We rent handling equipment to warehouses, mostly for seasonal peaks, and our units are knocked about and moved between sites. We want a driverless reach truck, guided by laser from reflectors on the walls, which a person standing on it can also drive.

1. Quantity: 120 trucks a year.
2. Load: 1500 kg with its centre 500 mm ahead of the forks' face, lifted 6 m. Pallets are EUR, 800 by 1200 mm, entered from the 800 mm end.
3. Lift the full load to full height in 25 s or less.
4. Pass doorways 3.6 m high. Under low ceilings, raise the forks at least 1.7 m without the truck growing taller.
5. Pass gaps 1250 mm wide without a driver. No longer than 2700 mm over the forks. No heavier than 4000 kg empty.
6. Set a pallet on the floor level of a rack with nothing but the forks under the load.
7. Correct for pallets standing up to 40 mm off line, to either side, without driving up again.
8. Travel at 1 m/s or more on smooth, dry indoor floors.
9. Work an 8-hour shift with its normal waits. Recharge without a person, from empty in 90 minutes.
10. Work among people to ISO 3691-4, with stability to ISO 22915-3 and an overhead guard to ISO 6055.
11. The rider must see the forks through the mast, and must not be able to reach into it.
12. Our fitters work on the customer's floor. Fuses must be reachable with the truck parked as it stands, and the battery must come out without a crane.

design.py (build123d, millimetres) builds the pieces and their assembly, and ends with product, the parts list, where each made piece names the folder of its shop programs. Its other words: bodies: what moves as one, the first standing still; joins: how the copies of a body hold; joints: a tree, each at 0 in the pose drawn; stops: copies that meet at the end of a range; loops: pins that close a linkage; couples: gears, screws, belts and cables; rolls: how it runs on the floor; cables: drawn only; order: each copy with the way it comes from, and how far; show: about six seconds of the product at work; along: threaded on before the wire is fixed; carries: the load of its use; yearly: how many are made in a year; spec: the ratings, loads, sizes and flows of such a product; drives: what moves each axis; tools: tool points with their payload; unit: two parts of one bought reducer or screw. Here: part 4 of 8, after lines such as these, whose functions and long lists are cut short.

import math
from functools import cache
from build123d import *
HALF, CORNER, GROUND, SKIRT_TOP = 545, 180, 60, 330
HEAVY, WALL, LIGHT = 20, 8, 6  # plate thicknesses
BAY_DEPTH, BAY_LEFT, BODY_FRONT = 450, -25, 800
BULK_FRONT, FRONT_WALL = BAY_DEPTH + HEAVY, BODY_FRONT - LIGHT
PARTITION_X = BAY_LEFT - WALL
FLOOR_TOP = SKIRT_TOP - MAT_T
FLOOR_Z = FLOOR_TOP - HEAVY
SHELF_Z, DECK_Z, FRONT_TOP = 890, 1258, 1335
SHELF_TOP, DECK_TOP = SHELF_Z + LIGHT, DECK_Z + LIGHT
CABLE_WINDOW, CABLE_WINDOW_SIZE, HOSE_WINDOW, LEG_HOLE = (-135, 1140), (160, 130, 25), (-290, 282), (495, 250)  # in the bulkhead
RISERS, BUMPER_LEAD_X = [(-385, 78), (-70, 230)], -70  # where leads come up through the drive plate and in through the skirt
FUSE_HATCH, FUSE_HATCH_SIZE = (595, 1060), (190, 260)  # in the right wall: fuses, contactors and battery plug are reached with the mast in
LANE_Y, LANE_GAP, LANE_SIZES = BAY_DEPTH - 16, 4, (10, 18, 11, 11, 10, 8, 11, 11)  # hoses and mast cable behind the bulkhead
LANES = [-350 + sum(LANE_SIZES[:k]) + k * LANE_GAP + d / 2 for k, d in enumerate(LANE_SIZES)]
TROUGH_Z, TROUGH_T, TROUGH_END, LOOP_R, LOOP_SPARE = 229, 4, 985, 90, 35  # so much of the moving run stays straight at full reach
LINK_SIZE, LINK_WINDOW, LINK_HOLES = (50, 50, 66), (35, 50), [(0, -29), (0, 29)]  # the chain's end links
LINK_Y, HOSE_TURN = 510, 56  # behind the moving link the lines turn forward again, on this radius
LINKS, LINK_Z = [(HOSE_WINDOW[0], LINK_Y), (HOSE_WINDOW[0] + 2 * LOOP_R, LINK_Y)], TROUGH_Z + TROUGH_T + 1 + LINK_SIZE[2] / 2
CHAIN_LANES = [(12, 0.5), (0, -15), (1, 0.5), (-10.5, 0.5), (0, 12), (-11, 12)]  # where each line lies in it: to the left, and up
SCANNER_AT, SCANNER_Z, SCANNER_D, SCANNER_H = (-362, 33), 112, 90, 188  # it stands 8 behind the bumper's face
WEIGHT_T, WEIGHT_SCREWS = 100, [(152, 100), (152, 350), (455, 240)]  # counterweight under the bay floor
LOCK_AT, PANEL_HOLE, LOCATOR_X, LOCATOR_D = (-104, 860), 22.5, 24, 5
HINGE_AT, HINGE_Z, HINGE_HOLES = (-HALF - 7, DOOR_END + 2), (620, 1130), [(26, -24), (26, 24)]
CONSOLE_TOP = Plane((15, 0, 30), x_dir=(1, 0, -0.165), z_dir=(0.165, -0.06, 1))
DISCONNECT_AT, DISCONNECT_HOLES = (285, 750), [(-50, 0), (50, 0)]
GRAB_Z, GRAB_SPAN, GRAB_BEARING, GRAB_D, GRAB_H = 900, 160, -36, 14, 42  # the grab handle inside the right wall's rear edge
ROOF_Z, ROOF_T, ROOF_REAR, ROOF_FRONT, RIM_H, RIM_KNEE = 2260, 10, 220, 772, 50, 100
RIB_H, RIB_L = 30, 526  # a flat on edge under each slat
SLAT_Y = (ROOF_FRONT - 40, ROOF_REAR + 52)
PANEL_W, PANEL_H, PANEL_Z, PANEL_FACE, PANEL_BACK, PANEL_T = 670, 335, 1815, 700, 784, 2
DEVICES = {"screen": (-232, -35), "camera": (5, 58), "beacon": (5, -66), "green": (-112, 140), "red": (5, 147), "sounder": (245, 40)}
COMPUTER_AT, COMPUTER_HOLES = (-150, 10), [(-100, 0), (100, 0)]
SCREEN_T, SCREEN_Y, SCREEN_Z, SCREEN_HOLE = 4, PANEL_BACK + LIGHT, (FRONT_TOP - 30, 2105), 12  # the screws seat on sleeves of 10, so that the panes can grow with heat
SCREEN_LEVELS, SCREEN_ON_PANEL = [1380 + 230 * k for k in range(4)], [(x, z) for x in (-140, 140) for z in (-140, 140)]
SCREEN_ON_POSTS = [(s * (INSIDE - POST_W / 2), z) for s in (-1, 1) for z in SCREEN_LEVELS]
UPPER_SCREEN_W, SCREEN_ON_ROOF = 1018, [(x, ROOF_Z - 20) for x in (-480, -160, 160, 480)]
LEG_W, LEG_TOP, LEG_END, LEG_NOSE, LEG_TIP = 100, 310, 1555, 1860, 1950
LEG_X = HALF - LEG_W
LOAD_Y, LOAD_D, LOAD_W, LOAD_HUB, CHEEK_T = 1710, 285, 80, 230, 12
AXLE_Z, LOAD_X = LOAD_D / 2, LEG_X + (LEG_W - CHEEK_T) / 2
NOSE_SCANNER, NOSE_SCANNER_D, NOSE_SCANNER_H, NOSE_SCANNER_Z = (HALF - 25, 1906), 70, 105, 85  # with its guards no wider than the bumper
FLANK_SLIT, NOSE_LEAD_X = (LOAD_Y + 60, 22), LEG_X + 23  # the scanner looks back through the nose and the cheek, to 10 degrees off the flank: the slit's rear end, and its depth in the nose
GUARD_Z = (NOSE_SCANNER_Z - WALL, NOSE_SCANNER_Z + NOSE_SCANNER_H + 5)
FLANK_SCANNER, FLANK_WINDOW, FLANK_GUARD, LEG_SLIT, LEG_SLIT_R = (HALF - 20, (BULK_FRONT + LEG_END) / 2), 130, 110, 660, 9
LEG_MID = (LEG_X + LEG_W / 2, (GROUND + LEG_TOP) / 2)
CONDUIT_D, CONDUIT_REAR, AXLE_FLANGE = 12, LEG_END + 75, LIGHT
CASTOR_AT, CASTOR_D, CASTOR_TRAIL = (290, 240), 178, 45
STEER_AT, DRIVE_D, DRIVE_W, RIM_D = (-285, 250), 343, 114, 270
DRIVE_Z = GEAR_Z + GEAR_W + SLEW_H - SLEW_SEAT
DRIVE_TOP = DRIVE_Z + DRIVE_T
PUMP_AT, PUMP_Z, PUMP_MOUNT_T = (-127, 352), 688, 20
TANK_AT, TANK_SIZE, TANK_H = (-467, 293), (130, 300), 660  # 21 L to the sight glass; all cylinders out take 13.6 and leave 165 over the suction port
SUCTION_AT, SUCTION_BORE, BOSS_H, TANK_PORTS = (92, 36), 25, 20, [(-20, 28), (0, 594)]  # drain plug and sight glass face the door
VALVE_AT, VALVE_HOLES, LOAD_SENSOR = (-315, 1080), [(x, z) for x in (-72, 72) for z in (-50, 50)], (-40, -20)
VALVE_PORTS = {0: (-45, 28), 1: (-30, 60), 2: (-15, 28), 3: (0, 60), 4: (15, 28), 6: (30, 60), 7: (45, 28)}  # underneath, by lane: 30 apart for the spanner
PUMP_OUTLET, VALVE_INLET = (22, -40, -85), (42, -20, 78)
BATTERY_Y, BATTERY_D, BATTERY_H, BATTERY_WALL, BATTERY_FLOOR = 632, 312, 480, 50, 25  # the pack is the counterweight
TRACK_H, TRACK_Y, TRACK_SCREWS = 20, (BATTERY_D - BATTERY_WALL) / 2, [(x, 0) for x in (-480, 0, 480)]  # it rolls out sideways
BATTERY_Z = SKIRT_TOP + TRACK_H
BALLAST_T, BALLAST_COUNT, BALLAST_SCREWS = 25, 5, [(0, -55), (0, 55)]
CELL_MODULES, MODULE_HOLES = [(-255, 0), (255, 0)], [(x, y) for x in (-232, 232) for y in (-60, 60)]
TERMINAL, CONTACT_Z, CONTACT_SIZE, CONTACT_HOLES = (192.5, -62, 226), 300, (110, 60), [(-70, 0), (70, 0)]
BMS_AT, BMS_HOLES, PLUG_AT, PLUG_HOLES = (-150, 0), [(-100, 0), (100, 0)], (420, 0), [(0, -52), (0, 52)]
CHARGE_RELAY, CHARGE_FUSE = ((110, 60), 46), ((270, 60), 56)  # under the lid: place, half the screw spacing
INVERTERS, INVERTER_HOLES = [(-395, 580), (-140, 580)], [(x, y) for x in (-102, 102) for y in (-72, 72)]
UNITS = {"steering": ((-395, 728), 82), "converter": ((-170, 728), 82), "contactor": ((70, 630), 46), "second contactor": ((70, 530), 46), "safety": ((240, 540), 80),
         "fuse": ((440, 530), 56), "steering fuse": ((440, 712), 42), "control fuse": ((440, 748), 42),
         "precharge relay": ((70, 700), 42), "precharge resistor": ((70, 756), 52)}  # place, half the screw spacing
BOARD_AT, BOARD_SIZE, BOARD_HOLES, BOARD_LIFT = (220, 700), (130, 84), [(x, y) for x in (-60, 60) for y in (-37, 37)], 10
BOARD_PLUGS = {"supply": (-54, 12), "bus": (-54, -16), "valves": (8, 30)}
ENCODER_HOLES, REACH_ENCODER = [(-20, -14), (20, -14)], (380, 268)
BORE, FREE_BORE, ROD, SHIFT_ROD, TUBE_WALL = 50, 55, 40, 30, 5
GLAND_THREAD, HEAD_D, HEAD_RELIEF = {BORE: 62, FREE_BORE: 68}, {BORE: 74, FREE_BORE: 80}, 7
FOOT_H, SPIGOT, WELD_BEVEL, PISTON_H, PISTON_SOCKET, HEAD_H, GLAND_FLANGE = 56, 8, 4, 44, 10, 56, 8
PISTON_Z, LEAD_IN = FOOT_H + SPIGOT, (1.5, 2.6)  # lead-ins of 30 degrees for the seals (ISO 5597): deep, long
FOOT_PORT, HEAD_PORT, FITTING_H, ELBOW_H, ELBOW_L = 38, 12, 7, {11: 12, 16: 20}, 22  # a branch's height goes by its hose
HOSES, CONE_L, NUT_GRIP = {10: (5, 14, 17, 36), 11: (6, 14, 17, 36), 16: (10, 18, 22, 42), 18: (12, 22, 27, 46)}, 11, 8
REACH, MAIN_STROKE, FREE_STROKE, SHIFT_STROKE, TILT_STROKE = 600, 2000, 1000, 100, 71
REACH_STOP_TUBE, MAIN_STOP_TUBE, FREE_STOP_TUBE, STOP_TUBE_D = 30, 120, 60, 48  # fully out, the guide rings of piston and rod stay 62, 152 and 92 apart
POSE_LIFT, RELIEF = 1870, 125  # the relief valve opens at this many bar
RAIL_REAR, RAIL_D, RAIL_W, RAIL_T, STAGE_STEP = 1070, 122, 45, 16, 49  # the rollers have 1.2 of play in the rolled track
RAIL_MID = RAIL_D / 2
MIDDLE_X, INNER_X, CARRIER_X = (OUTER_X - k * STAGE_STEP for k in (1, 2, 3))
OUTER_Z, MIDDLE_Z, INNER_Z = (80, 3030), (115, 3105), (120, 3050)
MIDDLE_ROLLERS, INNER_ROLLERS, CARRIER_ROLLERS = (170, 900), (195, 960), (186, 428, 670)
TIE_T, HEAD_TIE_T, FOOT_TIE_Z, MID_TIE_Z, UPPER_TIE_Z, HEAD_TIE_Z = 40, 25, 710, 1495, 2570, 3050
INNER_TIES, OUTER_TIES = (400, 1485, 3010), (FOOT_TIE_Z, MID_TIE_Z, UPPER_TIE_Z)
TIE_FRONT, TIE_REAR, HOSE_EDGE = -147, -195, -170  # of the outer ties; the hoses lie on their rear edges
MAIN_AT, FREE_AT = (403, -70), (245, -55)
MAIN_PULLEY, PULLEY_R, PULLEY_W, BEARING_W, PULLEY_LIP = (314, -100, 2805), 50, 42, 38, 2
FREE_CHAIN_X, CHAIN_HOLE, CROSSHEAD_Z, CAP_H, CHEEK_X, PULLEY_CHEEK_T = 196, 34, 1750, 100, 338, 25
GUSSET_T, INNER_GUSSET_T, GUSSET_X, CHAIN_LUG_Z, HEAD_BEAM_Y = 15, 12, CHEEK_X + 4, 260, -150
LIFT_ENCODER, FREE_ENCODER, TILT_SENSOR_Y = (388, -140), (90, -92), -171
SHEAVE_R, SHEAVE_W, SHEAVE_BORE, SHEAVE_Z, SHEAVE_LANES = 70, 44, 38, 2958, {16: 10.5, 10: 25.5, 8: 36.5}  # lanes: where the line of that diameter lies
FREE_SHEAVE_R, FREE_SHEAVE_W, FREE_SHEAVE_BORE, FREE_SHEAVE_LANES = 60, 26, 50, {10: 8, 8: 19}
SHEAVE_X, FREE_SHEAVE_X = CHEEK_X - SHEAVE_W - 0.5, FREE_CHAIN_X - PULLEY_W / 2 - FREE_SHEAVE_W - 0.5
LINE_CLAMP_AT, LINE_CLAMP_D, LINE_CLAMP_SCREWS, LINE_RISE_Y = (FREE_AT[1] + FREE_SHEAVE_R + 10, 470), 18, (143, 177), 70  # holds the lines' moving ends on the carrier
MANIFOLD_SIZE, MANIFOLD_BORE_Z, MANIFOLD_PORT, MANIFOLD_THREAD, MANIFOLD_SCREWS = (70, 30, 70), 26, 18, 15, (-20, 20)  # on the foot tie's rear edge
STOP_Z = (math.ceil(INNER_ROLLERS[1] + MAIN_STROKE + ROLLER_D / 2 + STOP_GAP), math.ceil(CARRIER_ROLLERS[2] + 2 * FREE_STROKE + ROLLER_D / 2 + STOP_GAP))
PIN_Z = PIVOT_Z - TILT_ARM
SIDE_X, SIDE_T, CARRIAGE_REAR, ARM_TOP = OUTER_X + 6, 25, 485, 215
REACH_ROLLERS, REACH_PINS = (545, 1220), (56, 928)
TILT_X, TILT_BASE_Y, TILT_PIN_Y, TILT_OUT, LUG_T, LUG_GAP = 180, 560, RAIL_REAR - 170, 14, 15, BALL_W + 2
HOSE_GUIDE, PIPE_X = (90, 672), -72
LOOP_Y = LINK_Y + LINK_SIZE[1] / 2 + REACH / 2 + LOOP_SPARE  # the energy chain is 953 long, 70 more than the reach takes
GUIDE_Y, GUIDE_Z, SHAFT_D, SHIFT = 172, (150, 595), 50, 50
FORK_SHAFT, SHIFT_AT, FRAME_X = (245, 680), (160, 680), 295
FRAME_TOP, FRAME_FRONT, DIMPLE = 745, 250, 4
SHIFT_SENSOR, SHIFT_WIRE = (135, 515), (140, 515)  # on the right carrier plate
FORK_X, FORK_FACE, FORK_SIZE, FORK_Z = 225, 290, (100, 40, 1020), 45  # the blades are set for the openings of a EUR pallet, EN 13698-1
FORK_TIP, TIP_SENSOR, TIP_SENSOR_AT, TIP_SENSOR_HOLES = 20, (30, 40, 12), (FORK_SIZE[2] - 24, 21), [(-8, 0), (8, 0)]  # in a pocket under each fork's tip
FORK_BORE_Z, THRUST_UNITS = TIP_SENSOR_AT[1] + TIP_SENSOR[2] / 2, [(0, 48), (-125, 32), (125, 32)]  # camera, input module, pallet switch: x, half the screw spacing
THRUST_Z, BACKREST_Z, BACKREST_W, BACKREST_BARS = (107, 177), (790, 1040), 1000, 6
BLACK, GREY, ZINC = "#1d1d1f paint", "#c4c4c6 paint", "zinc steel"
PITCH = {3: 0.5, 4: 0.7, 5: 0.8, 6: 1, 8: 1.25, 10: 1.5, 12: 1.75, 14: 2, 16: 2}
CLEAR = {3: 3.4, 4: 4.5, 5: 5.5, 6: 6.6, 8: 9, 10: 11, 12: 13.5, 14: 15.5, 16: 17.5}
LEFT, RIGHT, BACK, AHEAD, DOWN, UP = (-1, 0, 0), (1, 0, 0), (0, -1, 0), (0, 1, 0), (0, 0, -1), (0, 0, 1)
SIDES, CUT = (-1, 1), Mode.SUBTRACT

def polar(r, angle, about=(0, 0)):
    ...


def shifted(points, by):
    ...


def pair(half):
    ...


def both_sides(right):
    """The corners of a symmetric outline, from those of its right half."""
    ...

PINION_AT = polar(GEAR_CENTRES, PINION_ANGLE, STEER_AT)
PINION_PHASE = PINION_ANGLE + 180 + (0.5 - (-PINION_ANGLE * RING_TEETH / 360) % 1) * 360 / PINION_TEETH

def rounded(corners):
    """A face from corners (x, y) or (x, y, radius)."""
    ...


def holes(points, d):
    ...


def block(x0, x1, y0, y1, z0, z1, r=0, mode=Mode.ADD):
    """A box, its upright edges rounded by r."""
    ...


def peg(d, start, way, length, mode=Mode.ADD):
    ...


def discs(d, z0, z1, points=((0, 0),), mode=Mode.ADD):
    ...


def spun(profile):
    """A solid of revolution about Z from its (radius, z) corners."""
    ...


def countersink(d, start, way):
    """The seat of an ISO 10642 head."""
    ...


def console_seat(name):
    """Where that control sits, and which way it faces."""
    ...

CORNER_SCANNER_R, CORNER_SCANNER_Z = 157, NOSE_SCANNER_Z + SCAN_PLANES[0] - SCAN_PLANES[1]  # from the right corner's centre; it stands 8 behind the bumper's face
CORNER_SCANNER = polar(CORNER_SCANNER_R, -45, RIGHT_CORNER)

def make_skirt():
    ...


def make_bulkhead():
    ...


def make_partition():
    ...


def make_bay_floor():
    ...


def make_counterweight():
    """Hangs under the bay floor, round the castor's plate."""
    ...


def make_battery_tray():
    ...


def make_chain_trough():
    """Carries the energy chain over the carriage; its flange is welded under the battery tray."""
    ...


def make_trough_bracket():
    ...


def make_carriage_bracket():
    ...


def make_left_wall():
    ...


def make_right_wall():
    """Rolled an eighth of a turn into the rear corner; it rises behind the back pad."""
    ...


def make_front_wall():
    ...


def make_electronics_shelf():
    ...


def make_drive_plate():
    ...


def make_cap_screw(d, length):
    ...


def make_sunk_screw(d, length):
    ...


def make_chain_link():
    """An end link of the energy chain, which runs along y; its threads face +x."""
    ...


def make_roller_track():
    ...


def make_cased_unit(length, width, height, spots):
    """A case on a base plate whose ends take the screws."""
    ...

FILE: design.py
def make_grab_handle():
    half = GRAB_SPAN / 2
    with BuildPart() as p:
        with BuildLine(Plane.XZ):
            FilletPolyline((-half, 0), (-half, GRAB_H), (half, GRAB_H), (half, 0), radius=22)
        with BuildSketch(), Locations((-half, 0)):
            Circle(GRAB_D / 2)
        sweep()
        discs(8, 0, 14, pair(half), CUT)
    return p.part


@cache
def make_hinge_leaf(spans, pin):
    """One half of a butt hinge: the axis is Z, the leaf runs along +y and lies on x = 7."""
    with BuildPart() as p:
        block(4, 7, 7, 40, -40, 40)
        for z0, z1 in spans:
            discs(13, z0, z1)
            block(4, 7, 0, 8, z0, z1)
        discs(6 if pin else 6.1, -40, 40, mode=Mode.ADD if pin else CUT)
        for y, z in HINGE_HOLES:
            peg(CLEAR[6], (4, y, z), RIGHT, 3, CUT)
    return p.part


def panel_stem(bore=0, clocked=False):
    """The M22 x 1.5 stem that holds a device in its 22.5 hole; a pin beside it keeps the device from turning."""
    discs(22, -16, 0)
    if bore:
        discs(bore, -16, 60, mode=CUT)
    if clocked:
        discs(LOCATOR_D, -PANEL_T, 0, [(LOCATOR_X, 0)])


def make_panel_device(length, width, height, r, clocked=True):
    with BuildPart() as p:
        block(-length / 2, length / 2, -width / 2, width / 2, 0, height, r)
        fillet(p.edges().group_by(Axis.Z)[-1], min(r - 1, height / 3))
        panel_stem(clocked=clocked)
    return p.part


@cache
def make_round_device(d, height):
    with BuildPart() as p:
        add(spun([(0, 0), (d / 2, 0), (d / 2, height, 3), (0.36 * d, height), (0.36 * d, height - 2), (0, height - 2)]))
        panel_stem()
    return p.part


def make_obstacle_camera():
    with BuildPart() as p:
        add(make_panel_device(120, 130, 52, 14))
        discs(26, 48, 52, pair(28), CUT)
    return p.part


def make_aerial():
    with BuildPart() as p:
        with BuildSketch():
            Ellipse(36, 100)
        with BuildSketch(Plane.XY.offset(18)):
            Ellipse(27, 88)
        loft()
        panel_stem(clocked=True)
    return p.part


def make_mushroom(d, z):
    with BuildPart() as p:
        add(spun([(0, z), (9, z), (9, z + 12), (d / 2, z + 12), (d / 2, z + 32, 12), (0, z + 32)]))
    return p.part


def make_disconnect():
    with BuildPart() as p:
        block(-60, 60, -34, 34, 0, 5, 6)
        block(-40, 40, -34, 34, 5, 158, 10)
        discs(CLEAR[6], 0, 5, DISCONNECT_HOLES, CUT)
    return p.part


def make_bushed_device(d, height):
    """The fixed part of a lock or of the hand wheel's sensor."""
    with BuildPart() as p:
        discs(d, 0, height)
        panel_stem(12.05)
    return p.part


def make_hand_wheel():
    with BuildPart() as p:
        add(spun([(0, -19), (9, -19), (9, -16.1), (6, -16.1), (6, 14.1), (20, 14.1), (50, 22), (64, 22, 6), (64, 38, 6), (50, 38), (46, 30), (0, 30)]))
        peg(22, (0, -38, 30), UP, 26)
    return p.part


def make_lock_plug():
    with BuildPart() as p:
        add(spun([(0, -30), (9, -30), (9, -16.1), (6, -16.1), (6, 5.1), (10, 5.1), (10, 8), (0, 8)]))
        block(-4, 4, -4, 4, -33.5, -30)
        block(-6, 6, -1, 1, 5.5, 8, mode=CUT)
        discs(5, -33.5, -22, mode=CUT)
    return p.part


def make_lock_tongue():
    with BuildPart() as p:
        block(-11, PARTITION_X + 6 - LOCK_AT[0], -10, 10, -38, -34, 6)
        discs(18, -34, -30)
        block(-4.05, 4.05, -4.05, 4.05, -34, -30, mode=CUT)
        Hole(CLEAR[5] / 2)
    return p.part


def make_control_handle():
    """The base and guard loop of a multi-function lever."""
    with BuildPart() as p:
        block(-42, 42, -55, 55, 0, 12, 16)
        with BuildSketch(Plane((0, 0, 62), x_dir=RIGHT, z_dir=(0, -0.45, 1))):
            RectangleRounded(104, 150, 26)
            RectangleRounded(76, 122, 14, mode=CUT)
        extrude(amount=12)
        for s in SIDES:
            peg(12, (s * 34, 0, 8), (s * 0.19, 0, 1), 62)
        panel_stem(clocked=True)
    return p.part


def make_control_grip():
    with BuildPart() as p:
        add(spun([(0, 12), (20, 12), (12, 34), (26, 52, 12), (26, 98, 20), (0, 98)]))
    return p.part


def make_finger_levers():
    with BuildPart() as p:
        block(-40, 40, -34, 34, 0, 20, 12)
        for x, top in ((-26, 84), (0, 70), (26, 58)):
            discs(9, 20, top - 20, [(x, 0)])
            block(x - 11, x + 11, -24, 24, top - 24, top, 8)
        panel_stem(clocked=True)
    return p.part


@cache
def make_fork():
    """Forged, hung by its eye on the shaft; y from its face, z from its underside. Its maker drills the blade for the tip sensor's lead."""
    width, thick, length = FORK_SIZE
    eye = (FORK_SHAFT[0] - FORK_FACE, FORK_SHAFT[1] - FORK_Z)
    with BuildPart() as p:
        with BuildSketch(Plane.YZ):
            add(rounded([(-thick, 0, 50), (length / 2, 0), (length, thick - FORK_TIP), (length, thick), (0, thick, 20), (0, eye[1]), (-thick, eye[1])]))
            with Locations(eye):
                Circle(44)
            holes([eye], SHAFT_D + 0.2)
        extrude(amount=width / 2, both=True)
        extrude(Pos(0, 0, -10) * rounded(both_sides([(width / 2, -100), (width / 2, length - 110, 200), (width / 2 - 20, length, 20)])), eye[1] + 60, dir=UP, mode=Mode.INTERSECT)
        peg(12, (0, eye[0], eye[1] + 44), DOWN, 24, CUT)
        block(-TIP_SENSOR[0] / 2 - 1, TIP_SENSOR[0] / 2 + 1, TIP_SENSOR_AT[0] - TIP_SENSOR[1] / 2 - 8, length + 10, 0, TIP_SENSOR_AT[1] + TIP_SENSOR[2], 5, CUT)
        peg(6, (0, -thick, FORK_BORE_Z), AHEAD, length + thick, CUT)
        discs(4, 0, thick, shifted(TIP_SENSOR_HOLES, (0, TIP_SENSOR_AT[0])), CUT)
    return p.part


@cache
def make_tip_sensor():
    """It looks along +y."""
    width, length, height = TIP_SENSOR
    with BuildPart() as p:
        block(-width / 2, width / 2, -length / 2, length / 2, 0, height, 2)
        for x, y in TIP_SENSOR_HOLES:
            peg(8, (x, length / 2, height / 2), BACK, 1, CUT)  # lens
            peg(CLEAR[4], (x, y, 0), UP, height, CUT)
            countersink(4, (x, y, 0), UP)
    return p.part


def make_pallet_switch():
    """Its sprung plate stands 8 proud of the forks' face, and gives 10."""
    face = FORK_SIZE[1] + 8
    with BuildPart() as p:
        add(make_cased_unit(84, 46, 22, pair(THRUST_UNITS[2][1])))
        discs(16, 22, face - 4, [(0, 7)])
        block(-22, 22, -32, 32, face - 4, face, 6)
    return p.part


# Placing
def across(y, x=0, z=0):
    """For a plate drawn in x and z, its thickness running from y toward the rear."""
    return Plane((x, y, z), x_dir=RIGHT, z_dir=BACK).location


def along(x, y=0, z=0):
    """For a plate drawn in y and z, its thickness running from x to the right."""
    return Plane((x, y, z), x_dir=AHEAD, z_dir=RIGHT).location


def at(point, way, x_dir=None):
    return Plane(point, x_dir=x_dir, z_dir=way).location


def side(s):
    return (s, 0, 0)


def handed(x, t):
    """Where plates of thickness t begin, left and right, whose inner faces lie x from the middle."""
    return (-x - t, x)


def turned_for(s):
    return Rot(0, 0, 90 - 90 * s)


def control(name):
    return Pos(0, 0, DECK_TOP) * console_seat(name)


def under_slat(front, rear):
    """Where the rib under a slat lies: it begins 1 behind the roof's front bar."""
    lean = math.atan2(rear - front, SLAT_Y[0] - SLAT_Y[1])
    y = ROOF_FRONT - WALL - 1 - (RIB_L * math.cos(lean) + ROOF_T * abs(math.sin(lean))) / 2
    return Pos(front + (SLAT_Y[0] - y) * math.tan(lean), y, ROOF_Z) * Rot(0, 0, math.degrees(lean))


def pick(places, cylinders):
    return [places[k - 1] for k in cylinders]


def nut_behind(place, t):
    return place * at((0, 0, -t), DOWN)


MAST, CARRIER = Pos(0, RAIL_REAR, 0), Pos(0, RAIL_REAR, POSE_LIFT)
STEER, PINION = Pos(*STEER_AT, 0), Pos(*PINION_AT, 0)
DRIVE_WHEEL = STEER * along(0, 0, DRIVE_D / 2)
PINION_SHAFT = PINION * Rot(0, 0, PINION_PHASE)
PUMP, TANK, CASTOR = Pos(*PUMP_AT, PUMP_Z), Pos(*TANK_AT, DRIVE_TOP), Pos(*CASTOR_AT, FLOOR_Z)
PUMP_MOTOR, TANK_BOSS = PUMP * Pos(0, 0, PUMP_MOUNT_T), TANK * along(TANK_SIZE[0] / 2, SUCTION_AT[0], LIGHT + SUCTION_AT[1])
TANK_LID = TANK * Pos(0, 0, LIGHT + TANK_H)
TANK_PLUGS = [TANK * across(-TANK_SIZE[1] / 2, x, LIGHT + z) for x, z in TANK_PORTS]
TRACKS = [Pos(0, BATTERY_Y + s * TRACK_Y, SKIRT_TOP) for s in SIDES]
VALVE, BATTERY = across(BAY_DEPTH, *VALVE_AT), Pos(0, BATTERY_Y, BATTERY_Z)
BALLAST_TOP = BATTERY_FLOOR + BALLAST_COUNT * BALLAST_T
LID = BATTERY * Pos(0, 0, BATTERY_H + LIGHT)
UNDER_LID = [BATTERY * at((*spot, BATTERY_H), DOWN, RIGHT) for spot in (BMS_AT, CHARGE_RELAY[0], CHARGE_FUSE[0])]
FUSE_COVER = along(HALF, *FUSE_HATCH)
LINK_PLACES = [Pos(*spot, LINK_Z) for spot in LINKS]
LINK_BRACKETS = [place * along(LINK_SIZE[0] / 2) for place in LINK_PLACES]
PACK_FUSE, CONTACTS = BATTERY * Pos(0, CELL_MODULES[1][1] + TERMINAL[1], BALLAST_TOP + TERMINAL[2]), BATTERY * along(HALF - HEAVY, 0, CONTACT_Z)
THRUST_BAR = CARRIER * at((0, FORK_FACE - FORK_SIZE[1], sum(THRUST_Z) / 2), AHEAD, RIGHT)
ON_THRUST_BAR = [(THRUST_BAR * Pos(x, 0), half) for x, half in THRUST_UNITS]
FORKS = [CARRIER * Pos(s * FORK_X, FORK_FACE, FORK_Z) for s in SIDES]
TIP_SENSORS = [place * Pos(0, *TIP_SENSOR_AT) for place in FORKS]
SENSORS = [ON_THRUST_BAR[0], (CARRIER * at((CARRIER_X - HEAVY, *SHIFT_SENSOR), LEFT, UP), 32),
           (MAST * Pos(0, TILT_SENSOR_Y, FOOT_TIE_Z + TIE_T), 32), *ON_THRUST_BAR[1:]]  # pallet camera, side shift, tilt, input module, pallet switch: place, half the screw spacing
LOCK_SCREW = Pos(0, 0, SHAFT_D / 2 - DIMPLE - 0.15 + 20)  # an M10 x 20 set screw home in its dimple
PANEL, PANEL_INSIDE = across(PANEL_FACE, 0, PANEL_Z), across(PANEL_BACK, 0, PANEL_Z)
LOCK = across(0, *LOCK_AT)
LOAD_WHEELS = [at((s * LOAD_X, LOAD_Y, AXLE_Z), side(s), AHEAD) for s in SIDES]
AXLES = [at((s * HALF, LOAD_Y, AXLE_Z), side(s), AHEAD) for s in SIDES]
SCANNERS = [Pos(*SCANNER_AT, SCANNER_Z), *(Pos(s * NOSE_SCANNER[0], NOSE_SCANNER[1], NOSE_SCANNER_Z) for s in SIDES)]

SCANNERS += [Pos(s * FLANK_SCANNER[0], FLANK_SCANNER[1], NOSE_SCANNER_Z) * Rot(0, 0, 90 * s) for s in SIDES]
SCANNERS += [Pos(*CORNER_SCANNER, CORNER_SCANNER_Z) * Rot(0, 0, 45)]
LEGS = [Pos(s * LEG_MID[0], FLANK_SCANNER[1]) * turned_for(s) for s in SIDES]
SCREEN_FIXINGS = [at((x, y + SCREEN_T, z), AHEAD) for y, spots in ((SCREEN_Y, SCREEN_ON_POSTS + shifted(SCREEN_ON_PANEL, (0, PANEL_Z))), (ROOF_FRONT, SCREEN_ON_ROOF)) for x, z in spots]
ENCODERS = [(across(BULK_FRONT, *REACH_ENCODER) * Rot(0, 180, 0)), MAST * Pos(*LIFT_ENCODER, UPPER_TIE_Z + TIE_T), MAST * Pos(*FREE_ENCODER, INNER_TIES[1] + TIE_T)]
DEVICE_PLACES = {name: PANEL * Pos(*spot) for name, spot in DEVICES.items()}
CLEVISES = [(s * TILT_X, y) for y in (TILT_BASE_Y, TILT_PIN_Y) for s in SIDES]
CLEVIS_PINS = [along(x + LUG_GAP / 2 + LUG_T, y, PIN_Z) if x <= 0 else at((x - LUG_GAP / 2 - LUG_T, y, PIN_Z), LEFT, BACK) for x, y in CLEVISES + [(0, y) for y in REACH_PINS]]
ROD_ENDS = [at((x, y, PIN_Z), AHEAD, UP) for x, y in [(0, REACH_PINS[1]), *CLEVISES[2:]]]
STUBS = [frame * at((s * x, y, z), side(s), travel) for frame, travel, x, spots in (
    (Pos(0, 0, 0), AHEAD, SIDE_X + SIDE_T, [(y, AXLE_Z) for y in REACH_ROLLERS]), (MAST, UP, MIDDLE_X, [(RAIL_MID, z) for z in MIDDLE_ROLLERS]),
    (MAST, UP, INNER_X, [(RAIL_MID, z) for z in INNER_ROLLERS]), (CARRIER, UP, CARRIER_X, [(RAIL_MID, z) for z in CARRIER_ROLLERS])) for s in SIDES for y, z in spots]
CROSSHEAD_AT = (0, RAIL_REAR + FREE_AT[1], CROSSHEAD_Z + POSE_LIFT / 2)
PULLEYS = [MAST * at((s * (MAIN_PULLEY[0] - PULLEY_W / 2), *MAIN_PULLEY[1:]), side(s)) for s in SIDES] + [at((s * (FREE_CHAIN_X - PULLEY_W / 2), *CROSSHEAD_AT[1:]), side(s)) for s in SIDES]
SHEAVES = [MAST * at((s * SHEAVE_X, MAIN_PULLEY[1], SHEAVE_Z), side(s)) for s in SIDES] + [at((s * FREE_SHEAVE_X, *CROSSHEAD_AT[1:]), side(s)) for s in SIDES]
SHEAVE_PINS = [place * at((0, 0, SHEAVE_W + 0.5), DOWN) for place in SHEAVES[:2]]
PULLEY_PINS = [MAST * at((s * CHEEK_X, *MAIN_PULLEY[1:]), side(-s)) for s in SIDES]
TIE_CLAMPS = [MAST * Pos(0, HOSE_EDGE, z + TIE_T / 2) * Rot(0, 90 - 90 * s, 0) for z in OUTER_TIES for s in SIDES]
CARRIER_CLAMPS = [CARRIER * Pos(0, *LINE_CLAMP_AT) * Rot(0, 90 - 90 * s, 0) for s in SIDES]
ROD_BLOCKS = [Pos(s * FREE_AT[0], *CROSSHEAD_AT[1:]) for s in SIDES]
MANIFOLD = MAST * Pos(0, TIE_REAR, FOOT_TIE_Z + TIE_T - MANIFOLD_SIZE[2])
MANIFOLD_PORTS = [MANIFOLD * at((s * MANIFOLD_SIZE[0] / 2, -MANIFOLD_SIZE[1] / 2, MANIFOLD_BORE_Z), side(s)) for s in SIDES] + [MANIFOLD * at((0, -MANIFOLD_SIZE[1] / 2, 0), DOWN)]
STAGES = [(MIDDLE_X - RAIL_T, MIDDLE_Z[0], STOP_Z[0]), (INNER_X - RAIL_T, INNER_Z[0], STOP_Z[1])]  # the web's inner face, the rail's lower end, its upper stop
MAST_STOPS = [MAST * at((s * x, RAIL_MID, z), side(-s), (0, -s, 0)) for x, _, z in STAGES for s in SIDES]
ANCHORS = [(frame * Pos(s * x, y, z), t) for frame, x, y, z, t in (
    (MAST, MAIN_PULLEY[0], MAIN_PULLEY[1] - PULLEY_R, UPPER_TIE_Z + TIE_T, TIE_T), (MAST, MAIN_PULLEY[0], MAIN_PULLEY[1] + PULLEY_R, INNER_TIES[0] + TIE_T, TIE_T),
    (MAST, FREE_CHAIN_X, FREE_AT[1] - PULLEY_R, INNER_TIES[0] + TIE_T, TIE_T), (CARRIER, FREE_CHAIN_X, FREE_AT[1] + PULLEY_R, CHAIN_LUG_Z + HEAVY, HEAVY)) for s in SIDES]
# Cylinders: place, stroke, how far the rod is out. Reach, two main, two free-lift, side shift, two tilt.
CYLINDERS = [(at((0, REACH_PINS[0], PIN_Z), AHEAD, UP), REACH, 0),
             *((MAST * at((s * MAIN_AT[0], MAIN_AT[1], FOOT_TIE_Z + TIE_T), UP, BACK), MAIN_STROKE, 0) for s in SIDES),
             *((MAST * at((s * FREE_AT[0], FREE_AT[1], INNER_TIES[0] + TIE_T), UP, (*polar(1, 90 - 60 * s), 0)), FREE_STROKE, POSE_LIFT / 2) for s in SIDES),
             (CARRIER * at((HEAVY - CARRIER_X, *SHIFT_AT), RIGHT, UP), SHIFT_STROKE, SHIFT),
             *((at((s * TILT_X, TILT_BASE_Y, PIN_Z), AHEAD, UP), TILT_STROKE, TILT_OUT) for s in SIDES)]
ALL, MAIN, FREE, SHIFTER, PINNED = range(1, 9), (2, 3), (4, 5), (6,), (1, 7, 8)  # their numbers
STOP_TUBES = [REACH_STOP_TUBE, MAIN_STOP_TUBE, MAIN_STOP_TUBE, FREE_STOP_TUBE, FREE_STOP_TUBE, 0, 0, 0]
PLAIN_BORE, PLAIN_ROD, PLAIN = ([k for k in ALL if k not in others] for others in (FREE, SHIFTER, FREE + SHIFTER))
FEET, BORES = [place for place, _, _ in CYLINDERS], [FREE_BORE if k in FREE else BORE for k in ALL]
BARRELS = [place * Pos(0, 0, FOOT_H) for place in FEET]
HEAD_TURNS = {1: -90, 4: 100, 5: -100}  # the reach cylinder's port faces left, the free lift's breathers the rear
HEADS = [place * Pos(0, 0, PISTON_Z + PISTON_H + stop_tube + stroke) * Rot(0, 0, HEAD_TURNS.get(k, 0)) for k, (place, stroke, _), stop_tube in zip(ALL, CYLINDERS, STOP_TUBES)]
FOOT_PORTS = [place * along(bore / 2 + TUBE_WALL, 0, FOOT_PORT) for place, bore in zip(FEET, BORES)]
HEAD_PORTS = [place * along(HEAD_D[bore] / 2, 0, HEAD_PORT) for place, bore in zip(HEADS, BORES)]
# What is screwed into each oil port, by cylinder and end (0 the foot, 1 the head): the fitting, the way its first branch points, its hose
OIL_PORTS = {(1, 0): ("Elbow fitting", LEFT, 11), (1, 1): ("Elbow fitting", BACK, 11), **{(k, 0): ("Burst valve", UP, 16) for k in MAIN}, **{(k, 0): ("Elbow burst valve", UP, 16) for k in FREE},
             (6, 0): ("Elbow fitting", BACK, 10), (6, 1): ("Elbow fitting", (*polar(1, -34), 0), 10), (7, 0): ("Tilt burst valve", RIGHT, 11), (7, 1): ("Elbow fitting", RIGHT, 11),
             (8, 0): ("Tee burst valve", LEFT, 11), (8, 1): ("Tee fitting", LEFT, 11)}
SECOND_BRANCH = {"Burst valve": [UP], "Tee burst valve": [LEFT], "Tee fitting": [LEFT]}
ELBOWS = {(k, end): at((mouth := (FOOT_PORTS, HEAD_PORTS)[end][k - 1]).position, mouth.z_axis.direction, way) for (k, end), (_, way, _) in OIL_PORTS.items()}
# Every cone that takes a swivel nut: its place and its hose
CONES = {(*key, n): (ELBOWS[key] * at((0, 0, ELBOW_H[max(hose, 11)]), way, AHEAD) * Pos(0, 0, ELBOW_L), hose)
         for key, (kind, _, hose) in OIL_PORTS.items() for n, way in enumerate([RIGHT, *SECOND_BRANCH.get(kind, [])])}
CONES |= {key: (place * Pos(0, 0, FITTING_H + CONE_L), hose) for key, place, hose in (
    *((("valve", lane), VALVE * at((x, -40, z), BACK), LANE_SIZES[lane]) for lane, (x, z) in VALVE_PORTS.items()),
    *((("manifold", n), place, hose) for n, (place, hose) in enumerate(zip(MANIFOLD_PORTS, (16, 16, 18)))),
    (("pump",), PUMP_MOTOR * at(PUMP_OUTLET, BACK), 18), (("inlet",), VALVE * Pos(VALVE_INLET), 18))}
PISTONS = [place * Pos(0, 0, PISTON_Z + out) for place, _, out in CYLINDERS]
RODS = [place * Pos(0, 0, PISTON_H - PISTON_SOCKET) for place in PISTONS]


def elbows(kind):
    return [ELBOWS[key] for key, (name, _, _) in OIL_PORTS.items() if name == kind]


def cones(hose):
    return [place for place, d in CONES.values() if d == hose]


# Words for the product's description
S355, S235, DC01, C45, CRMO = "structural steel S355", "mild steel S235", "steel DC01", "steel C45", "alloy steel 42CrMo4"
CASE, SHAFT, IRON, BRONZE = "case-hardening steel 16MnCr5", "hardened shaft steel", "ductile iron", "phosphor bronze"


def made(folder, material, finish, **more):
    return {"folder": folder, "material": material, "finish": finish, **more}


def bought(what, finish=None, grams=None, **more):
    return {key: value for key, value in {"bought": what, "finish": finish, "grams": grams, **more}.items() if value}


def thread(outside, d, start, end, pitch=None):
    return {"male": outside, "d": d, "pitch": pitch or PITCH[d], "from": list(start), "to": list(end)}


def male(d, z0, z1, pitch=None):
    return [thread(True, d, (0, 0, z0), (0, 0, z1), pitch)]


def female(d, spots, z0, z1, pitch=None):
    return [thread(False, d, (x, y, z0), (x, y, z1), pitch) for x, y in spots]


def cone_thread(hose, start, way, length=FITTING_H + CONE_L):
    """The thread of a cone that ends so far from start."""
    return [thread(True, HOSES[hose][1], *(Vector(start) + Vector(way) * z for z in (length - CONE_L, length)), 1.5)]


def elbow_threads(hose, *branches):
    return male(12, 0, -9, 1.5) + [cone for way in branches for cone in cone_thread(hose, (0, 0, ELBOW_H[hose]), way, ELBOW_L)]


def hose_end(hose, grams):
    bore, d, _, _ = HOSES[hose]
    return bought(f"crimped hose end DKOL DN{bore} with swivel nut M{d}x1.5", ZINC, grams, threads=female(d, [(0, 0)], -NUT_GRIP, 0, 1.5))


def copies(name, first, last):
    return [f"{name}-{k}" for k in range(first, last + 1)]


def joined(how, first, *others):
    return [[first, other, how] for other in others]


def paired(how, firsts, seconds):
    return [[a, b, how] for a, b in zip(firsts, seconds)]


def twice(names):
    return [name for name in names for _ in range(2)]


def hinge(name, on, moves, spot, axis, **more):
    return {"name": name, "type": "hinge", "on": on, "moves": moves, "at": list(spot), "axis": list(axis), **more}


def slide(name, on, moves, place, low, high, **more):
    return {"name": name, "type": "slide", "on": on, "moves": moves, "at": list(place.position), "axis": list(place.z_axis.direction), "range": [low, high], **more}


def piston_stops(joint, k, low, high):
    return [{"joint": joint, "at": low, "between": [fitted("Piston", k), END_NAMES[k - 1]]}, {"joint": joint, "at": high, "between": [STOP_TUBE_NAMES.get(k, fitted("Piston", k)), fitted("Gland", k)]}]


def put(names, way=None, travel=None):
    """One step of the assembly: way is where the copies come from, or a list of moves from their place outward."""
    step = {"put": [names] if isinstance(names, str) else names}
    if way and isinstance(way, list):
        step["path"] = [list(move) for move in way]
    elif way:
        step |= {"from": list(way), "travel": travel or 300}
    return step


def one_by_one(names, way, travel=None):
    return [put(name, way, travel) for name in names]


def from_sides(names, travel=None):
    """The first half of the copies comes from the left, the second from the right."""
    return [put(names[:len(names) // 2], LEFT, travel), put(names[len(names) // 2:], RIGHT, travel)]


def group(name, *steps):
    return {"group": name, "steps": list(steps)}


def fitted(part, k):
    """The copy of that part in cylinder k: the free lift has its own of what fits the bore, the side shift of what fits the rod."""
    by_bore, by_rod = not part.startswith("Rod"), part in ("Gland", "Piston") or part.startswith("Rod")
    kinds = [f"Free {part.lower()}" if by_bore and n in FREE else f"Shift {part.lower()}" if by_rod and n in SHIFTER else part for n in range(1, k + 1)]
    return f"{kinds[-1]}-{kinds.count(kinds[-1])}"


BARREL_NAMES = ["Reach barrel-1", *copies("Main barrel", 1, 2), *copies("Free barrel", 1, 2), "Short barrel-1", *copies("Tilt barrel", 1, 2)]
ROD_NAMES = ["Reach rod-1", *copies("Main rod", 1, 2), *copies("Free rod", 1, 2), "Shift rod-1", *copies("Tilt rod", 1, 2)]
END_NAMES = ["Cylinder eye-1", *copies("Cylinder foot", 1, 2), *copies("Free cylinder foot", 1, 2), "Cylinder foot-3", *copies("Cylinder eye", 2, 3)]
STOP_TUBE_NAMES = dict(enumerate(["Reach stop tube-1", *copies("Main stop tube", 1, 2), *copies("Free stop tube", 1, 2)], 1))
GLAND_PARTS, PISTON_PARTS = ("Gland", "Gland seal", "Rod guide", "Rod seal", "Rod wiper"), ("Piston", "Piston guide", "Piston seal")


def fitting(k, end):
    """The copy in the foot (0) or the head (1) of cylinder k."""
    if (k, end) not in OIL_PORTS:
        return f"Breather-{k - 1}"
    kinds = [kind for key, (kind, _, _) in OIL_PORTS.items() if key <= (k, end)]
    return f"{kinds[-1]}-{kinds.count(kinds[-1])}"


def hose_ends(*owner):
    """The hose ends on the cones whose keys begin so, each with the way in which it comes off."""
    sizes, ends = [], {}
    for key, (place, hose) in CONES.items():
        sizes.append(hose)
        if key[:len(owner)] == owner:
            ends[f"Hose end DN{HOSES[hose][0]}-{sizes.count(hose)}"] = place.z_axis.direction
    return ends


def connect(owner, *clear):
    """Each swivel nut is brought up to its cone and run on."""
    return [put(name, [way * (NUT_GRIP + 4), *clear]) for name, way in hose_ends(*owner).items()]


def on_pins(k, *parts):
    """Those copies, if cylinder k hangs on pins."""
    return [f"{part}-{PINNED.index(k) + 1}" for part in parts if k in PINNED]


def tubes(*cylinders):
    """What stands still in those cylinders."""
    return [name for k in cylinders for name in (BARREL_NAMES[k - 1], END_NAMES[k - 1], *(fitted(part, k) for part in ("Cylinder head", *GLAND_PARTS)),
                                                 fitting(k, 0), fitting(k, 1), *hose_ends(k), *on_pins(k, "Eye bearing"))]


def rams(*cylinders):
    """What moves in them."""
    return [name for k in cylinders for name in (ROD_NAMES[k - 1], *(fitted(part, k) for part in PISTON_PARTS), f"Piston screw seal-{k}", f"Piston screw-{k}",
                                                 *stop_tube(k), *on_pins(k, "Rod end", "Rod end nut"))]


def stop_tube(k):
    return [STOP_TUBE_NAMES[k]] if k in STOP_TUBE_NAMES else []


def cylinder_parts(k):
    """The gland goes over the rod from the piston's end, so that its seals meet a lead-in and no hole. A fitting that would not pass a tie or window follows later."""
    out, port = FEET[k - 1].z_axis.direction, HEAD_PORTS[k - 1].z_axis.direction
    gland, o_ring, *in_gland = (fitted(part, k) for part in GLAND_PARTS)
    piston, *on_piston = (fitted(part, k) for part in PISTON_PARTS)
    return [group(f"tube {k}", put(BARREL_NAMES[k - 1]), put(END_NAMES[k - 1], -out), put(fitted("Cylinder head", k), out), put([fitting(k, 0), fitting(k, 1)][k <= 5:], port)),
            group(f"gland {k}", put(gland), put([o_ring, in_gland[0]], -out), *one_by_one(in_gland[1:], out)),
            group(f"ram {k}", put(ROD_NAMES[k - 1]), put(f"@gland {k}", -out, CYLINDERS[k - 1][1] + 100), *one_by_one([*stop_tube(k), piston, f"Piston screw seal-{k}", f"Piston screw-{k}", *on_piston], -out))]


def cylinder(k):
    """The tube is welded up, the piston pushed in on its rod, and the gland screwed home."""
    out = FEET[k - 1].z_axis.direction
    ends = [put(on_pins(k, "Eye bearing", "Eye bearing ball"), RIGHT), group(f"rod end {k}", put(on_pins(k, "Rod end", "Rod end ball")), put(on_pins(k, "Rod end nut"), -out)), put(f"@rod end {k}", out)]
    return group(f"cylinder {k}", *cylinder_parts(k), put(f"@tube {k}"), put(f"@ram {k}", out), *ends * (k in PINNED))


def load_wheel(k):
    out = side(SIDES[k - 1])
    bearing = lambda n: [f"Wheel bearing outer-{n}", f"Wheel bearing inner-{n}"]
    return [group(f"load wheel {k}", put(f"Load hub-{k}"), put(f"Load tyre-{k}", out), put(bearing(2 * k - 1), -Vector(out)), put(f"Axle sleeve-{k}", out), put(bearing(2 * k), out)),
            put(f"@load wheel {k}", DOWN), put(copies("Axle spacer", 2 * k - 1, 2 * k), DOWN), put(f"Load axle-{k}", out), put(copies("Axle screw", 2 * k - 1, 2 * k), out)]


def pulley(k):
    return group(f"pulley {k}", put(f"Chain pulley-{k}"), put([f"Pulley bearing outer-{k}", f"Pulley bearing inner-{k}"], side(-SIDES[(k - 1) % 2])))


def anchors(first, last, clear):
    """Each anchor is set by a nut on either side of its plate."""
    steps = []
    for k in range(first, last + 1):
        steps += [group(f"anchor {k}", put(f"Chain anchor-{k}"), put(f"Anchor nut-{2 * k - 1}", DOWN)), put(f"@anchor {k}", [(0, 0, 85), clear]), put(f"Anchor nut-{2 * k}", [(0, 0, -55), clear])]
    return steps


def rollers(first, last):
    """A combined bearing is taken apart for welding; its rollers go back on once the weldment is painted."""
    return from_sides(copies("Side roller", first, last)) + from_sides(copies("Track roller", first, last))


def mast_stops(left, right, clear):
    return [put([f"Mast stop-{left}", f"Mast stop-{right}"], UP),
            *(put(copies("Mast stop screw", 2 * k - 1, 2 * k), [(-50 * s, 0, 0), clear]) for k, s in zip((left, right), SIDES))]


def lifting(lift, travel):
    """A move of the main or the free lift; its chains and hoses turn the wheels that they run over."""
    wheels = [(name, r) for names, r in ((PULLEY_NAMES, PULLEY_R), (SHEAVE_NAMES, SHEAVE_R if lift == "main" else FREE_SHEAVE_R)) for name in names if lift in name]
    return {f"{lift} lift": travel} | {name: round(math.degrees(travel / r)) for name, r in wheels}


STEM = male(22, 0, -16, 1.5)
COMBINED = "combined mast bearing 88.8 with weld-in stub and adjustable side roller, 68 kN radial, 15 kN axial"
EYE_BEARING, ROD_END = "maintenance-free spherical plain bearing GE 20 UK-2RS, 20x35x16", "maintenance-free rod end GAR 20 UK-2RS, M20x1.5"
NORMAL = tuple(CONSOLE_TOP.z_dir)
PULLEY_NAMES = ["left main pulley", "right main pulley", "left free pulley", "right free pulley"]
SHEAVE_NAMES = [name.replace("pulley", "sheave") for name in PULLEY_NAMES]


# Ways of cables, hoses and chains
SHEATH, RED, GREY_LEAD = "black rubber", "#b3241c plastic", "#6a6c70 plastic"
SOCKETS = {"traction": (*INVERTERS[0], 170, 75), "pump": (*INVERTERS[1], 170, 75), "steering": (*UNITS["steering"][0], 110, 50),
           "converter": (*UNITS["converter"][0], 100, 55), "safety": (*UNITS["safety"][0], 100, 95)}
CELL_TOP, PLUG_TOP = BATTERY_Z + BALLAST_TOP + TERMINAL[2], BATTERY_Z + BATTERY_H + LIGHT + 42
TILT_IN, TILT_ON = (tuple((SENSORS[2][0] * Pos(x, -11, 34)).position) for x in (-8, 8))  # each sensor on the mast passes the bus on through a second socket
SHIFT_IN, SHIFT_ON = (tuple((SENSORS[1][0] * Pos(-22, y, 20)).position) for y in (-15, 0))
COMPUTER_SIDE, COMPUTER_FOOT = COMPUTER_AT[0] + 90, PANEL_Z + COMPUTER_AT[1] - 75
CROSSING_Y = BAY_DEPTH - 54  # leads cross under the bay floor between the counterweight and the hoses' turn


def route(d, finish, *way):
    """way: the corners, each fast to the body last named, at first the frame. Where there is room, bends are of four diameters and 40 at least, or of a corner's fourth number."""
    body, corners, bends = "frame", [], []
    for item in way:
        if isinstance(item, str):
            body = item
        else:
            corners.append((body, Vector(item[:3])))
            bends.append(item[3] if len(item) > 3 else max(4 * d, 40))
    legs = [b - a for (_, a), (_, b) in zip(corners, corners[1:])]
    slopes = [0, *(math.tan(math.radians(a.get_angle(b)) / 2) for a, b in zip(legs, legs[1:])), 0]
    radii = [leg.length / max(slopes[k] + slopes[k + 1], 0.001) for k, leg in enumerate(legs)]
    through = [(*corners[0], legs[0])]
    for k, (body, corner) in enumerate(corners[1:-1]):
        back = slopes[k + 1] * min(bends[k + 1], *radii[k:k + 2])
        through += [(body, corner + leg.normalized() * s * back, leg) for s, leg in zip(SIDES, legs[k:k + 2])]
    through.append((*corners[-1], legs[-1]))
    kept = [point for k, point in enumerate(through) if not k or (point[1] - through[k - 1][1]).length > 0.5]
    return {"d": d, "finish": finish, "through": [[body, [round(v, 1) for v in spot], [round(v, 3) for v in leg.normalized()]] for body, spot, leg in kept]}


def spot(place, x=0, y=0, z=0):
    return tuple((place * Pos(x, y, z)).position)


def level(point, z):
    return point[0], point[1], z


def socket(unit, x=0):
    middle, y, width, height = SOCKETS[unit]
    return middle + x, y - width / 2 + 12, SHELF_TOP + height + 10


def safety_input(x):
    """The safety controller's second row of sockets."""
    middle, y, _, height = SOCKETS["safety"]
    return middle + x, y, SHELF_TOP + height


def stud(inverter, name, y=0):
    """The top of a stud, or with y its side."""
    x, middle = INVERTERS[inverter]
    return x + 36 * (["U", "V", "W", "B-", "B+"].index(name) - 2), middle + 45 + y, SHELF_TOP + (84 if y else 92)


def terminal(unit, s, height):
    (x, y), half = UNITS[unit]
    return x + s * (half - 22), y, SHELF_TOP + height + 16


def plug(name):
    return *shifted([BOARD_PLUGS[name]], BOARD_AT)[0], SHELF_TOP + BOARD_LIFT + 1.6


def hop(start, end, z):
    return start, level(start, z), level(end, z), end


def through_window(start, x, z, end):
    """From a point in the motor bay to one on the shelf; x and z from the middle of the bulkhead's cable window."""
    x, z = CABLE_WINDOW[0] + x, CABLE_WINDOW[1] + z
    return start, level(start, z), (x, BAY_DEPTH - 60, z), (x, BULK_FRONT + 14, z), level(end, z), end


def under_control(name, z, x=0):
    """Out of a control's stem and down to the level z."""
    return spot(control(name), x, 0, -16), level(spot(control(name), x, 0, -40), z)


def chain_loop(left=0, up=0):
    """The energy chain's half turn, for a line that lies so far to the left and up in it."""
    y, z, r = LOOP_Y + LOOP_R + left, LINK_Z + up, LOOP_R + left
    return (LINKS[0][0] - left, y, z, r), "carriage", (LINKS[1][0] + left, y, z, r)


def reach_loop(lane, end=830):
    """Down through the drive plate, through the energy chain, round behind its moving end, and forward through the guide to y = end."""
    left, up = CHAIN_LANES[lane]
    start, turn, z = (LINKS[0][0] - left, LANE_Y - 3 + up), LINK_Y - LINK_SIZE[1] / 2 - HOSE_TURN + left, LINK_Z + up
    return ((LANES[lane], LANE_Y, 760), (LANES[lane], LANE_Y, 410), (*start, 350), (*start, z, HOSE_TURN - up), *chain_loop(left, up),
            (LINKS[1][0] + left, turn, z), (HOSE_GUIDE[0] - left, turn, z), (HOSE_GUIDE[0] - left, end, z))


def tail(*key, out=0):
    """Where the hose leaves the ferrule on that cone, or a point so far out from it."""
    place, hose = CONES[key]
    return spot(place, z=HOSES[hose][3] + out)


def leaving(*key, out):
    return tail(*key), tail(*key, out=out)


def entering(*key, out):
    return tail(*key, out=out), tail(*key)


def from_valve(lane):
    return leaving("valve", lane, out=40)


def over(place, along_axis, r):
    """The two corners of a line's half turn over a wheel."""
    x, y, z = spot(place, 0, 0, along_axis)
    return (x, y - r, z + r, r), (x, y + r, z + r, r)


def over_mast_head(s, d, low):
    """From above the upper tie over the head's sheave, and down to the inner mast."""
    rear, front = over(SHEAVES[s > 0], SHEAVE_LANES[d], SHEAVE_R + d / 2)
    return level(rear, UPPER_TIE_Z + 170), "middle mast", rear, front, "inner mast", level(front, low)


def on_ties(s, d, z):
    """In its groove of the tie clamps."""
    return s * (SHEAVE_X + SHEAVE_LANES[d]), RAIL_REAR + HOSE_EDGE - d / 2, z


def under_inner_foot(s, d, z):
    """Down past the inner mast's foot, and up through its bush."""
    x, y = s * (FREE_SHEAVE_X + FREE_SHEAVE_LANES[d]), RAIL_REAR + FREE_AT[1] - FREE_SHEAVE_R - d / 2
    return *over_mast_head(s, d, z), (s * 290, RAIL_REAR - 100, z), (s * 210, RAIL_REAR - 125, z), (x, y, z), (x, y, INNER_TIES[1] - 100)


def over_crosshead(s, d):
    """From above the inner tie over the crosshead's sheave, down through the carrier's clamp, and round to rise again."""
    rear, front = over(SHEAVES[2 + (s > 0)], FREE_SHEAVE_LANES[d], FREE_SHEAVE_R + d / 2)
    clamp, low = spot(CARRIER, front[0], LINE_CLAMP_AT[0] - d / 2, LINE_CLAMP_AT[1] + HEAVY), POSE_LIFT + LINE_CLAMP_AT[1] - 120
    return level(rear, INNER_TIES[1] + 130), "crosshead", rear, front, "carrier", clamp, level(clamp, low), (front[0], RAIL_REAR + LINE_RISE_Y, low)


def shift_hose(s, lane):
    end = tail(6, s > 0, 0)
    return route(10, SHEATH, *from_valve(lane), *reach_loop(lane), (HOSE_GUIDE[0] + 50 * s, 850, 420), "outer mast", on_ties(s, 10, 620), *under_inner_foot(s, 10, 345), *over_crosshead(s, 10),
                 level(over_crosshead(s, 10)[-1], end[2]), end)


def fork_input(x):
    """Up into a socket under the forks' input module."""
    return spot(SENSORS[3][0], x, 47, 14), spot(SENSORS[3][0], x, 23, 14)


def tip_lead(s):
    """Back through the fork's blade, out at its heel and along under the thrust bar."""
    fork, (below, end) = FORKS[s > 0], fork_input(6 * s - 6)
    return route(4, GREY_LEAD, "fork frame", spot(fork, 0, TIP_SENSOR_AT[0] - TIP_SENSOR[1] / 2, FORK_BORE_Z), (*spot(fork, 0, -58, FORK_BORE_Z), 15), level(spot(fork, -50 * s, -58), below[2]),
                 (below[0], spot(fork, 0, -58)[1], below[2]), below, end)


def chain(k, fixed, wheel, moving, first, last):
    ends = [spot(ANCHORS[n][0], 0, 0, 60) for n in (first, last)]
    return route(16, "blackened steel", fixed, ends[0], wheel, *over(PULLEYS[k], PULLEY_W / 2, PULLEY_R), moving, ends[1])


def cell(module, s):
    x, y = CELL_MODULES[module]
    return x + s * TERMINAL[0], BATTERY_Y + y + TERMINAL[1] + 10, CELL_TOP + 4


def in_battery(x, y, z):
    return x, BATTERY_Y + y, BATTERY_Z + BATTERY_H + z


def charge_stud(k, s):
    """A stud of the charge relay (k = 1) or of its fuse (2)."""
    half, height = ((CHARGE_RELAY[1], 55), (CHARGE_FUSE[1], 32))[k - 1]
    return spot(UNDER_LID[k], s * (half - 22), 0, height + 16)


def riser(k, x, y, z):
    return RISERS[k][0] + x, RISERS[k][1] + y, z


def leg_lead(s):
    """From a scanner in a leg's nose, through the conduit over the load wheel and back through the leg."""
    x, z = s * LEG_HOLE[0], LEG_TOP - WALL - CONDUIT_D / 2
    start = (s * (NOSE_SCANNER[0] - NOSE_SCANNER_D / 2), NOSE_SCANNER[1], NOSE_SCANNER_Z + NOSE_SCANNER_H - 16)
    return start, (s * NOSE_LEAD_X, *start[1:]), (s * NOSE_LEAD_X, start[1], GUARD_Z[1] + 45), (x, start[1], z), (x, LEG_END + 60, z), (x, LEG_END - 60, LEG_HOLE[1] + 5), (x, CROSSING_Y, LEG_HOLE[1] + 5)


def flank_lead(s):
    """From a flank scanner's back, up inside the leg and back through it."""
    start, z = (s * (FLANK_SCANNER[0] - NOSE_SCANNER_D / 2), FLANK_SCANNER[1], NOSE_SCANNER_Z + NOSE_SCANNER_H - 16), LEG_HOLE[1] - 5
    bend = (s * (LEG_X + 20), *start[1:])
    return start, bend, level(bend, z), (s * LEG_HOLE[0], BULK_FRONT + 80, z), (s * LEG_HOLE[0], CROSSING_Y, z)


def panel_lead(at_panel, k):
    x, z = at_panel[0], PANEL_Z + at_panel[1]
    y, end = PANEL_FACE + 41, COMPUTER_FOOT + 30 + 14 * k
    return route(4, GREY_LEAD, (x, PANEL_FACE + 16, z), (x, y, z), (COMPUTER_SIDE + 30, y, end), (COMPUTER_SIDE, y, end))


if __name__ == "__main__":
    assembly = Compound(children=[
        across(BULK_FRONT) * make_bulkhead(),  # Bulkhead-1
        Pos(0, 0, 0) * make_skirt(),  # Skirt-1
        along(PARTITION_X) * make_partition(),  # Partition-1
        Pos(0, 0, FLOOR_Z) * make_bay_floor(),  # Bay floor-1
        Pos(0, 0, FLOOR_Z - WEIGHT_T) * make_counterweight(),  # Counterweight-1
        *[Pos(x, y, FLOOR_TOP) * make_sunk_screw(12, 45) for x, y in WEIGHT_SCREWS],  # Counterweight screw
        Pos(0, BULK_FRONT, LEG_TOP) * make_battery_tray(),  # Battery tray-1
        *[place * make_roller_track() for place in TRACKS],  # Roller track
        *[place * Pos(x, y, 4) * make_sunk_screw(6, 16) for place in TRACKS for x, y in TRACK_SCREWS],  # Track screw
        Pos(0, BULK_FRONT, 0) * make_chain_trough(),  # Chain trough-1
        LINK_BRACKETS[0] * make_trough_bracket(),  # Trough bracket-1
        LINK_BRACKETS[1] * make_carriage_bracket(),  # Carriage bracket-1
        *[place * make_chain_link() for place in LINK_PLACES],  # Energy chain link
        *[place * Pos(y, z, LIGHT) * make_cap_screw(5, 16) for place in LINK_BRACKETS for y, z in LINK_HOLES],  # Link screw
        along(-HALF) * make_left_wall(),  # Left wall-1
        Pos(0, 0, 0) * make_right_wall(),  # Right wall-1
        across(BODY_FRONT) * make_front_wall(),  # Front wall-1
        Pos(0, 0, SHELF_Z) * make_electronics_shelf(),  # Electronics shelf-1
        Pos(0, 0, DRIVE_Z) * make_drive_plate(),  # Drive plate-1
